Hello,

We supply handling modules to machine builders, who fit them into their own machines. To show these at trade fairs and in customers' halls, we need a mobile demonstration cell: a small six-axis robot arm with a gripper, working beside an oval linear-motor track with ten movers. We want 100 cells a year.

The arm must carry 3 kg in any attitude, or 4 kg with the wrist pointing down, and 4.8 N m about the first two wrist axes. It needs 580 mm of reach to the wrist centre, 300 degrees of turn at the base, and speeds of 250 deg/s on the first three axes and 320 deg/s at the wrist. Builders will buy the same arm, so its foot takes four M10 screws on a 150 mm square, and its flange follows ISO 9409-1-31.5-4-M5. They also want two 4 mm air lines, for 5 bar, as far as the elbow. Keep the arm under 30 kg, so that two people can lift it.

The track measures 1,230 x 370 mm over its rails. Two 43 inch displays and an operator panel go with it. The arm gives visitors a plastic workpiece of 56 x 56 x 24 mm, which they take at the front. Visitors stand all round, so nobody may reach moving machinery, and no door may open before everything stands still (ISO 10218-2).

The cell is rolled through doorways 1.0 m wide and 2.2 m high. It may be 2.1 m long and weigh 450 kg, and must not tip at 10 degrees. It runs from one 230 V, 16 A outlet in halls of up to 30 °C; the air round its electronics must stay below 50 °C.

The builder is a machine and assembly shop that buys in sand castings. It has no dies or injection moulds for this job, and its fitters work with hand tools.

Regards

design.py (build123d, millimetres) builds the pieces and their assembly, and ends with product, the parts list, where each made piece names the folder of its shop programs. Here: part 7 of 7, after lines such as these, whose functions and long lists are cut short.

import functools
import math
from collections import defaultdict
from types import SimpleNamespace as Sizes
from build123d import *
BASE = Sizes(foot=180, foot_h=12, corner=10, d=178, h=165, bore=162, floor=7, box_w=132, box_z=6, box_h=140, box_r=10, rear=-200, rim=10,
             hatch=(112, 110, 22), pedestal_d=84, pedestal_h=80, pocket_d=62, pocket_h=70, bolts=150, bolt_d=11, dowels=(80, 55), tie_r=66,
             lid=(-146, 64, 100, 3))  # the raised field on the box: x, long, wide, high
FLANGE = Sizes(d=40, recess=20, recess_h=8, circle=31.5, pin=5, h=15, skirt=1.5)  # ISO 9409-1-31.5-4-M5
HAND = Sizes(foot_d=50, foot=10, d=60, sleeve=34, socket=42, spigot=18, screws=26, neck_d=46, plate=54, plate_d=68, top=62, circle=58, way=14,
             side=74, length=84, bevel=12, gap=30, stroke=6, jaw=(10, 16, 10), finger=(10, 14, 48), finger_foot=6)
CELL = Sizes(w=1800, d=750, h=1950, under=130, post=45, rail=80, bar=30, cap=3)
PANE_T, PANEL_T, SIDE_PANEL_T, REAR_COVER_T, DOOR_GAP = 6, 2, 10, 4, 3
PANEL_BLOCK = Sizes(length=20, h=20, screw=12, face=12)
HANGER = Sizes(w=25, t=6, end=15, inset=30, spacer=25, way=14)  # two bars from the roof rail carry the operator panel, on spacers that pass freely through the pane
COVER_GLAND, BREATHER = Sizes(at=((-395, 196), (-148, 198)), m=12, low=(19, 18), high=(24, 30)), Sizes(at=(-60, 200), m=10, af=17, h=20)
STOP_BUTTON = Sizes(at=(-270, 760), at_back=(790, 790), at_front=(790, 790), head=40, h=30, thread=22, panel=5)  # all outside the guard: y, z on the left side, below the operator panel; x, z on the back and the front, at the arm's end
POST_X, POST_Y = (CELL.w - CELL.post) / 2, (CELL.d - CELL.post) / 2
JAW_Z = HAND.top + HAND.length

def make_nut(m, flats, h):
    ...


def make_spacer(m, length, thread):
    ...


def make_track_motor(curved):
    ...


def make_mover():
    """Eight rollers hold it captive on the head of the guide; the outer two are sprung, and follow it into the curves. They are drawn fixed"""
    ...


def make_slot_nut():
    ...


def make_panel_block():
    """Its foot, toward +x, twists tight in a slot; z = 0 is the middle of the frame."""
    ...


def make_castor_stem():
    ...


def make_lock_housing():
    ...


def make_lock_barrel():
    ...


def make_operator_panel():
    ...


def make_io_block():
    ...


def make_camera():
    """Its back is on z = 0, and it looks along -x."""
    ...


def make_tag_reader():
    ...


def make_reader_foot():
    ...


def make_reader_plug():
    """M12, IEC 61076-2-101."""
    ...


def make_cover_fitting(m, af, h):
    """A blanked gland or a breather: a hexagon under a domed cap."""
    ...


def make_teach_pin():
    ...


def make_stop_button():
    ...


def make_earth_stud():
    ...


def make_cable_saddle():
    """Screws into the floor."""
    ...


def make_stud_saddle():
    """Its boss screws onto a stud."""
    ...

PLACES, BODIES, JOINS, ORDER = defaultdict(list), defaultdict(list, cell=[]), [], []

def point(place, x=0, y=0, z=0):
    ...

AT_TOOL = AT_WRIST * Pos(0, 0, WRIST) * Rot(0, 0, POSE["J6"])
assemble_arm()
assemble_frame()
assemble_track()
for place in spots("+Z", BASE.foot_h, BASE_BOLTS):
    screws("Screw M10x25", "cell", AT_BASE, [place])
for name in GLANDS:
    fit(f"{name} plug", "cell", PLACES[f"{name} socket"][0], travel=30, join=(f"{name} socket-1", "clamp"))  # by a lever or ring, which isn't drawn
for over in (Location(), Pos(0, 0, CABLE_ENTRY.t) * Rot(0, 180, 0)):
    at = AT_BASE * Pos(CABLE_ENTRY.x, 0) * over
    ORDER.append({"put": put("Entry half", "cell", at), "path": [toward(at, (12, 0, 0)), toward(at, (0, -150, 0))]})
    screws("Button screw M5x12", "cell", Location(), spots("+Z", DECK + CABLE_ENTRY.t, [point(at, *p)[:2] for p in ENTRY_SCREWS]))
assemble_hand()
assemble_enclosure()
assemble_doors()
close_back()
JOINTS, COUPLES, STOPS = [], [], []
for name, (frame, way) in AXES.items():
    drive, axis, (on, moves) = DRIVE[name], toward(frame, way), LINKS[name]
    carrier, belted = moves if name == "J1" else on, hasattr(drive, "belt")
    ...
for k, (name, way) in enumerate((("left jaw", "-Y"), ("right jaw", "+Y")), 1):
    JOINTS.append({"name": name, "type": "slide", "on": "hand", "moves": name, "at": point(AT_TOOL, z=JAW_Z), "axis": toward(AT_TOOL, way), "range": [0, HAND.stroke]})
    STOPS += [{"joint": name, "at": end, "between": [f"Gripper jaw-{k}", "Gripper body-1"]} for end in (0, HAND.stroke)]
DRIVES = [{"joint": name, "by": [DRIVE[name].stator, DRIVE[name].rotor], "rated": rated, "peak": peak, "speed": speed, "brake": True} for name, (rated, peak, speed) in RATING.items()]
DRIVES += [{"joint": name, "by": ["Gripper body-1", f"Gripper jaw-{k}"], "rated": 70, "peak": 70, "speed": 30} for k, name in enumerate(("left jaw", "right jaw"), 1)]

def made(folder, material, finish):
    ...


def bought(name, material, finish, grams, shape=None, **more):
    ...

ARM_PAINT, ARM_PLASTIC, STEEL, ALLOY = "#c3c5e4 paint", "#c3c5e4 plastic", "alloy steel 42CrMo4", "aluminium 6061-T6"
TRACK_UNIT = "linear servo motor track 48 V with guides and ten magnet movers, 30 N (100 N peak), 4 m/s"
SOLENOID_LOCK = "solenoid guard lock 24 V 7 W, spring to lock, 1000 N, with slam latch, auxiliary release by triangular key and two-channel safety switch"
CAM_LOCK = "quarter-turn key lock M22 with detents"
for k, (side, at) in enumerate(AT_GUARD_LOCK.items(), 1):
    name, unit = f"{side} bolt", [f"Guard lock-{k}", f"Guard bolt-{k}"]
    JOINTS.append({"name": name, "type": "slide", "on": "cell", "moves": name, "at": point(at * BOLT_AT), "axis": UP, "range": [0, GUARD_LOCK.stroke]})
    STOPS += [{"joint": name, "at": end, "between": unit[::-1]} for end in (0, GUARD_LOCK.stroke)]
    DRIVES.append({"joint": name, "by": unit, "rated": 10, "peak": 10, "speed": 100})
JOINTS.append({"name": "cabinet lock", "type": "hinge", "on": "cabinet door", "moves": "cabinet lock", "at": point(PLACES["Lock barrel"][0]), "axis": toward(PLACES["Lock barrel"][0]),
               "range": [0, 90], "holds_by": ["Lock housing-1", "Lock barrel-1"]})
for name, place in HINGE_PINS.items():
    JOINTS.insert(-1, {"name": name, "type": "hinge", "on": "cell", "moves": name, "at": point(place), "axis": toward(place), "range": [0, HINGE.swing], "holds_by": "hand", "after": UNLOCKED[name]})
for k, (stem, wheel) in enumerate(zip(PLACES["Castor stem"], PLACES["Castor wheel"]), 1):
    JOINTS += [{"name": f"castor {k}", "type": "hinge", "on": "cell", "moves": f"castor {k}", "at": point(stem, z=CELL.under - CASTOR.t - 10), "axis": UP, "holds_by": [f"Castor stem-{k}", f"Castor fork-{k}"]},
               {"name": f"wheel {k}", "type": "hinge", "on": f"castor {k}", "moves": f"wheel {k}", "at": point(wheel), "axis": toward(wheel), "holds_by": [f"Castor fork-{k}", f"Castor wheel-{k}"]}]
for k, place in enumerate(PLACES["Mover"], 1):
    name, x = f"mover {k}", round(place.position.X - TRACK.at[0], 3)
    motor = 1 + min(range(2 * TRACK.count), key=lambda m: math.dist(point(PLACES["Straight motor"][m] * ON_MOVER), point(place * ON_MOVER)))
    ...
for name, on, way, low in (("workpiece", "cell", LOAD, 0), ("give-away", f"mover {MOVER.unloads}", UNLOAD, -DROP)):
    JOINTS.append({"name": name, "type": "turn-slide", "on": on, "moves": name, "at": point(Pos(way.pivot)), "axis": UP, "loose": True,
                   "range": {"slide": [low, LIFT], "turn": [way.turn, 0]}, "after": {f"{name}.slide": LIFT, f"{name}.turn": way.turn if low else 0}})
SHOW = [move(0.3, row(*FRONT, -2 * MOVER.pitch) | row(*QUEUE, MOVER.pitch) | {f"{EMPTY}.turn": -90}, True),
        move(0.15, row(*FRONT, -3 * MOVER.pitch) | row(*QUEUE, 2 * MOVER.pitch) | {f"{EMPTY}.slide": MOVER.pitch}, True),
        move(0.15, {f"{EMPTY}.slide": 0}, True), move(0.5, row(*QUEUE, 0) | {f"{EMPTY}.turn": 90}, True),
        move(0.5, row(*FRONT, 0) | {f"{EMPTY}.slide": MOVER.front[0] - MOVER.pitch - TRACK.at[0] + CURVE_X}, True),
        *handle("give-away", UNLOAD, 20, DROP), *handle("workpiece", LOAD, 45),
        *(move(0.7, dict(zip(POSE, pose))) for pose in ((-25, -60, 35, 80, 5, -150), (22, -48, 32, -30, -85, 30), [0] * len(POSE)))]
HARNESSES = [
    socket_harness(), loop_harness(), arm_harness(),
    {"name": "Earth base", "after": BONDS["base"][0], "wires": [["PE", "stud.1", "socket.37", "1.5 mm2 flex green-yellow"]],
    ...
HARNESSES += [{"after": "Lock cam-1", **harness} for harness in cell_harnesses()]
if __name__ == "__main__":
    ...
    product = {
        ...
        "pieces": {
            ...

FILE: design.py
            "Right post": made("right_post", "aluminium 6063-T6", "aluminium"),
            "Left post": made("left_post", "aluminium 6063-T6", "aluminium"),
            "Long rail": made("long_rail", "aluminium 6063-T6", "aluminium"),
            "Short rail": made("short_rail", "aluminium 6063-T6", "aluminium"),
            "Deck bearer": made("deck_bearer", "aluminium 6063-T6", "aluminium"),
            "Roof bar": made("roof_bar", "aluminium 6063-T6", "aluminium"),
            "Hinge stile": made("hinge_stile", "aluminium 6063-T6", "aluminium"),
            "Handle stile": made("handle_stile", "aluminium 6063-T6", "aluminium"),
            "Door bar": made("door_bar", "aluminium 6063-T6", "aluminium"),
            "Castor plate": made("castor_plate", "mild steel S235", "zinc steel"),
            "Deck": made("deck", ALLOY, "#d2d2d8 paint"),
            "Entry half": made("entry_half", "acetal (POM)", "black plastic"),
            "Floor": made("floor", "aluminium 5052-H32", "aluminium"),
            "Cable riser": made("cable_riser", "aluminium 5052-H32", "aluminium"),
            "Mounting plate": made("mounting_plate", "aluminium 5052-H32", "aluminium"),
            "Roof panel": made("roof_panel", "ABS", "#e2e2e8 plastic"),
            "Front panel": made("front_panel", "steel DC01", "#48454b paint"),
            "Back panel": made("back_panel", "steel DC01", "#2c2e31 paint"),
            "Rear wall": made("rear_wall", "steel DC01", "#2c2e31 paint"),
            "Cabinet door": made("cabinet_door", "steel DC01", "#2c2e31 paint"),
            "Side panel": made("side_panel", "ABS", "grey plastic"),
            "Rear cover": made("rear_cover", "ABS", "#2c2e31 plastic"),
            "Front pane": made("front_pane", "PC", "clear"),
            "Door pane": made("door_pane", "PC", "clear"),
            "Delivery tray": made("delivery_tray", "resin", "copper paint"),
            "Drop tube": made("drop_tube", "aluminium 6063-T6", "aluminium"),
            "Slide tube": made("slide_tube", "aluminium 6063-T6", "aluminium"),
            "Chute flange": made("chute_flange", "aluminium 5052-H32", "aluminium"),
            "Wall shelf": made("wall_shelf", "aluminium 6061-T6", "aluminium"),
            "Panel hanger": made("panel_hanger", "mild steel S235", "black paint"),
            "Holder beam": made("holder_beam", "aluminium 6063-T6", "black paint"),
            "Beam foot": made("beam_foot", "aluminium 6061-T6", "black paint"),
            "Beam plug": made("beam_plug", "aluminium 6061-T6", "black paint"),
            "Sample holder": made("sample_holder", "aluminium 6061-T6", "#77757a paint"),
            "Camera bracket": made("camera_bracket", "stainless steel 304", "stainless steel"),
            "Track cover": made("track_cover", "stainless steel 304", "stainless steel"),
            "Plinth half": made("plinth_half", "aluminium 5052-H32", ARM_PAINT),
            "Track plate": made("track_plate", "aluminium 5052-H32", ARM_PAINT),
            "Nest": made("nest", "acetal (POM)", "black plastic"),
            "Pallet base": made("pallet_base", ALLOY, "aluminium"),
            "Pallet grid": made("pallet_grid", ALLOY, "aluminium"),
            "Straight motor": bought(TRACK_UNIT, ALLOY, "dark grey paint", 1700, make_track_motor(False)),
            "Curved motor": bought(TRACK_UNIT, ALLOY, "dark grey paint", 3300, make_track_motor(True)),
            "Straight guide": bought(TRACK_UNIT, ALLOY, "#4a4a4c paint", 1200),
            "Curved guide": bought(TRACK_UNIT, ALLOY, "#d8d6d2 paint", 1000),
            "Mover": bought(TRACK_UNIT, ALLOY, "#d8d6d2 paint", 350, make_mover()),
            "Workpiece": bought("give-away workpiece 56 x 56 x 24", "ABS", "#3f93d2 plastic", 35, prop=True),
            "Profile connector": bought("quick clamp connector for slot 6 profiles, 2 kN against slipping", "steel C45", "zinc steel", 12),
            "Slot nut": bought("slot nut M6 with spring clip", "steel C45", "zinc steel", 4, make_slot_nut()),
            "Panel block": bought("twist-in panel clamp block with M5 nut", "PA6-GF30", "black plastic", 16, make_panel_block()),
            "Cable saddle": bought("screw-in cable tie saddle M5, with swivel head", "PA6-GF30", "black plastic", 1.3, make_cable_saddle()),
            "Stud saddle": bought("cable tie saddle for an M5 stud", "PA6-GF30", "black plastic", 2.4, make_stud_saddle()),
            "Slot saddle": bought("push-in cable tie block for slot 6 profiles", "PA6", "grey plastic", 2),
            "Cord clamp": bought("rubber-lined cable clamp 8 x 12, DIN 3016", "steel DC01", "zinc steel", 6),
            "Power plug": bought("heavy-duty hood plug with clamp lever, 38 ways, 250 V 8 A", "aluminium A380", "grey paint", 140),
            "Signal plug": bought("angled M23 plug with quick clamp ring, 12 ways", "zinc", "chrome", 90),
            "Earth stud": bought("earthing stud M5 with serrated lock washer and nut", "brass C360", "chrome", 4, make_earth_stud()),
            "Slot grommet": bought("oval membrane grommet 170 x 32", "rubber EPDM", "black rubber", 16),
            "Pane strip": bought("self-adhesive foam strip 6 x 2", "foam", "black rubber", 2),
            "Post cap": bought("profile end cap 45 x 45 with ribbed peg", "TPE", "grey plastic", 7),
            "Castor stem": bought("swivel castor 100 mm with total brake, M12 stem, 150 kg", "mild steel S235", "#b4b4d0 paint", 140, make_castor_stem()),
            "Castor fork": bought("swivel castor 100 mm with total brake, M12 stem, 150 kg", "mild steel S235", "#b4b4d0 paint", 380),
            "Castor wheel": bought("swivel castor 100 mm with total brake, M12 stem, 150 kg", "PA6", "#b4b4d0 paint", 200),
            "Hinge block": bought("door hinge 84 mm", "zinc", "grey paint", 85),
            "Hinge strap": bought("door hinge 84 mm", "zinc", "grey paint", 85),
            "Door handle": bought("door pull 62 mm", "PA6", "dark grey plastic", 9),
            "Lock housing": bought(CAM_LOCK, "zinc", "chrome", 45, make_lock_housing()),
            "Lock barrel": bought(CAM_LOCK, "zinc", "chrome", 22, make_lock_barrel()),
            "Lock cam": bought("cam 45 mm for a quarter-turn lock", "mild steel S235", "zinc steel", 20),
            "Guard lock": bought(SOLENOID_LOCK, "aluminium A380", "dark grey paint", 420),
            "Guard bolt": bought(SOLENOID_LOCK, "stainless steel 303", "stainless steel", 10),
            "Cabinet catch": bought("clip-in magnetic door catch 40 N", "PA6", "black plastic", 50),
            "Door striker": bought("coded tongue for a guard lock", "stainless steel 304", "stainless steel", 190),
            "Display": bought("43 inch open-frame display, 230 V 70 W", "ABS", "#353537 plastic", 8000),
            "Rear display": bought("43 inch open-frame display, 230 V 70 W", "ABS", "#8c8c8c plastic", 8000),
            "Operator panel": bought("22 inch touch operator panel, 24 V 40 W", ALLOY, "#262b31 paint", 6500, make_operator_panel()),
            "IO block": bought("field I/O block with twelve M12 ports, 24 V", "PA6-GF30", "#c8c8dc plastic", 380, make_io_block()),
            "Camera": bought("smart camera, 24 V 4 W", ALLOY, "#5d8aa0 paint", 110, make_camera()),
            "Tag reader": bought("RFID read head, 24 V 2 W", "PA6", "black plastic", 120, make_tag_reader()),
            "Queue sensor": bought("diffuse photoelectric sensor with M8 socket, 24 V 0.5 W", "PBT-GF30", "#b4c8a4 plastic", 20),
            "Reader foot": bought("round standoff 28 x 20 with two M5 studs", "stainless steel 303", "chrome", 98, make_reader_foot()),
            "Reader plug": bought("moulded M12 plug, 8 ways", "PA6", "black plastic", 12, make_reader_plug()),
            "Blanking gland": bought("cable gland M12 with blanking insert", "PA6", "black plastic", 6, make_cover_fitting(COVER_GLAND.m, *COVER_GLAND.low)),
            "Metal gland": bought("screened cable gland M12 with blanking insert", "brass C360", "zinc steel", 60, make_cover_fitting(COVER_GLAND.m, *COVER_GLAND.high)),
            "Breather": bought("sintered breather plug M10", "brass C360", "brass", 30, make_cover_fitting(BREATHER.m, BREATHER.af, BREATHER.h)),
            "Teach pin": bought("pointed locating pin 12 x 46 with M6 stud", "stainless steel 303", "stainless steel", 38, make_teach_pin()),
            "Robot controller": bought("compact six-axis robot controller, 230 V 1 kW, with amplifiers, brake outputs, safety-rated zones, guard lock outputs and two-channel stop contactors", "steel DC01", "grey paint", 28500),
            "Cell controller": bought("PLC with Ethernet switch and outputs fused at 2 A, 24 V 30 W", "steel DC01", "grey paint", 1400),
            "Media player": bought("signage player with two HDMI outputs, 24 V 24 W", ALLOY, "grey paint", 600),
            "Control supply": bought("power supply 230 V to 24 V 10 A, current limited", "steel DC01", "grey paint", 1100),
            "Track supply": bought("power supply 230 V to 48 V 10 A, current limited, with safe enable", "steel DC01", "grey paint", 1900),
            "Breaker box": bought("distribution box with 16 A RCBO, five 6 A breakers, earth bar, and its supply cable in a gland", "steel DC01", "grey paint", 1800),
            "DIN rail": bought("top-hat rail TH 35-7.5, 840 long", "galvanised steel DX51D", "zinc steel", 300),
            "End clamp": bought("screw end clamp for TH 35 rail", "PA6", "grey plastic", 9),
            "Wiring duct": bought("slotted wiring duct 80 x 80, 820 long", "PVC", "grey plastic", 380),
            "Duct lid": bought("snap-on lid 80 for wiring duct, 820 long", "PVC", "grey plastic", 180, flexible=True),
            "Stop button": bought("emergency stop button 22 mm, two NC contacts", "PA6", "red plastic", 60, make_stop_button()),
            "Button nut": bought("panel nut M22 x 1", "zinc", "zinc steel", 12, make_nut(STOP_BUTTON.thread, 28, 7)),
            "Mains inlet": bought("IEC 60320 C20 inlet with two-pole breaker switch, 230 V 16 A", "PA6 V0", "black plastic", 80),
            "Lock nut M12": {"bought": "ISO4035 M12"},
            "Grommet 24": bought("ribbed cable grommet 24", "rubber EPDM", "black rubber", 3),
            "Grommet 50": bought("ribbed cable grommet 50", "rubber EPDM", "black rubber", 7),
            "Cone grommet": bought("closed conical cable grommet 20", "rubber EPDM", "black rubber", 3),
            "Press stud": {"bought": "STUD M5x10"},
            "Panel stud": {"bought": "STUD M5x10", "finish": "#48454b paint"},
            "Wall stud": {"bought": "STUD M5x10", "finish": "#2c2e31 paint"},
            "Nut M5": {"bought": "ISO4032 M5"},
            "Base dowel": {"bought": "ISO2338 6x14"},
            "Flange dowel": bought("diamond locating pin 5 x 10", "bearing steel 100Cr6", "steel", 1.3),
            "Spacer M6x90": bought("hexagon spacer M6 x 90, male and female", "free-cutting steel 11SMnPb30", "zinc steel", 58, make_spacer(6, 90, 10)),
            "Spacer M4x12": bought("hexagon spacer M4 x 12, male and female", "free-cutting steel 11SMnPb30", "zinc steel", 4, make_spacer(4, 12, 4)),
            "Spacer M5x25": bought("hexagon spacer M5 x 25, male and female", "free-cutting steel 11SMnPb30", "zinc steel", 12, make_spacer(5, HANGER.spacer, 10)),
            "Button screw M3x6": {"bought": "ISO7380 M3x6"},
            "Button screw M3x8": {"bought": "ISO7380 M3x8"},
            "Button screw M3x10": {"bought": "ISO7380 M3x10"},
            "Button screw M4x6": {"bought": "ISO7380 M4x6"},
            "Button screw M4x8": {"bought": "ISO7380 M4x8"},
            "Button screw M4x10": {"bought": "ISO7380 M4x10"},
            "Button screw M4x12": {"bought": "ISO7380 M4x12"},
            "Button screw M5x10": {"bought": "ISO7380 M5x10"},
            "Button screw M5x12": {"bought": "ISO7380 M5x12"},
            "Button screw M5x16": {"bought": "ISO7380 M5x16"},
            "Button screw M5x20": {"bought": "ISO7380 M5x20"},
            "Screw M2x6": {"bought": "ISO4762 M2x6"},
            "Screw M3x8": {"bought": "ISO4762 M3x8"},
            "Screw M3x10": {"bought": "ISO4762 M3x10"},
            "Screw M3x12": {"bought": "ISO4762 M3x12"},
            "Screw M3x14": {"bought": "ISO4762 M3x14"},
            "Screw M4x12": {"bought": "ISO4762 M4x12"},
            "Screw M4x14": {"bought": "ISO4762 M4x14"},
            "Screw M4x16": {"bought": "ISO4762 M4x16"},
            "Screw M4x20": {"bought": "ISO4762 M4x20"},
            "Screw M4x30": {"bought": "ISO4762 M4x30"},
            "Screw M5x12": {"bought": "ISO4762 M5x12"},
            "Screw M5x16": {"bought": "ISO4762 M5x16"},
            "Screw M5x20": {"bought": "ISO4762 M5x20"},
            "Screw M5x25": {"bought": "ISO4762 M5x25"},
            "Screw M5x45": {"bought": "ISO4762 M5x45"},
            "Screw M6x10": {"bought": "ISO4762 M6x10"},
            "Screw M6x14": {"bought": "ISO4762 M6x14"},
            "Screw M6x16": {"bought": "ISO4762 M6x16"},
            "Screw M6x18": {"bought": "ISO4762 M6x18"},
            "Screw M6x55": {"bought": "ISO4762 M6x55"},
            "Screw M8x16": {"bought": "ISO4762 M8x16"},
            "Screw M8x20": {"bought": "ISO4762 M8x20"},
            "Screw M8x30": {"bought": "ISO4762 M8x30"},
            "Screw M10x25": {"bought": "ISO4762 M10x25"},
            "Set screw M4x8": {"bought": "ISO4026 M4x8"},
        },
        "bodies": BODIES, "joins": JOINS, "joints": JOINTS, "stops": STOPS, "couples": COUPLES, "drives": DRIVES, "order": ORDER, "show": SHOW,
        "harnesses": HARNESSES,
        # The flange is rated at 3 kg, and at 4 kg pointing down, with 4.8 N m about J4 and J5 at most; the 1 kg hand counts as part of that.
        # The gripper is rated for workpieces of 0.7 kg, which with the hand put 3.4 N m on J4 and J5 when it is level
        "tools": [{"on": "Tool flange-1", "at": point(AT_TOOL), "payload_kg": 4}, {"on": "Gripper body-1", "at": point(AT_TOOL, z=JAW_Z + HAND.finger[2]), "payload_kg": 0.7}],
        "spec": {"grams": 350000, "size": [None, 2 * (POST_Y + PANEL_BLOCK.face + PANEL_T + STOP_BUTTON.h), CELL.h], "volts": 230, "watts": 2000, "mates": [["Tool flange-1", f"PCD {FLANGE.circle}"], ["Base-1", f"holes {BASE.bolts}"]],
                 "flows": [{"of": "air", "bar": 5, "in": point(inlet, z=8), "out": point(outlet, z=10), "bore": 2.5} for inlet, outlet in zip(PLACES["Air union"], PLACES["Air outlet"])]},
    }
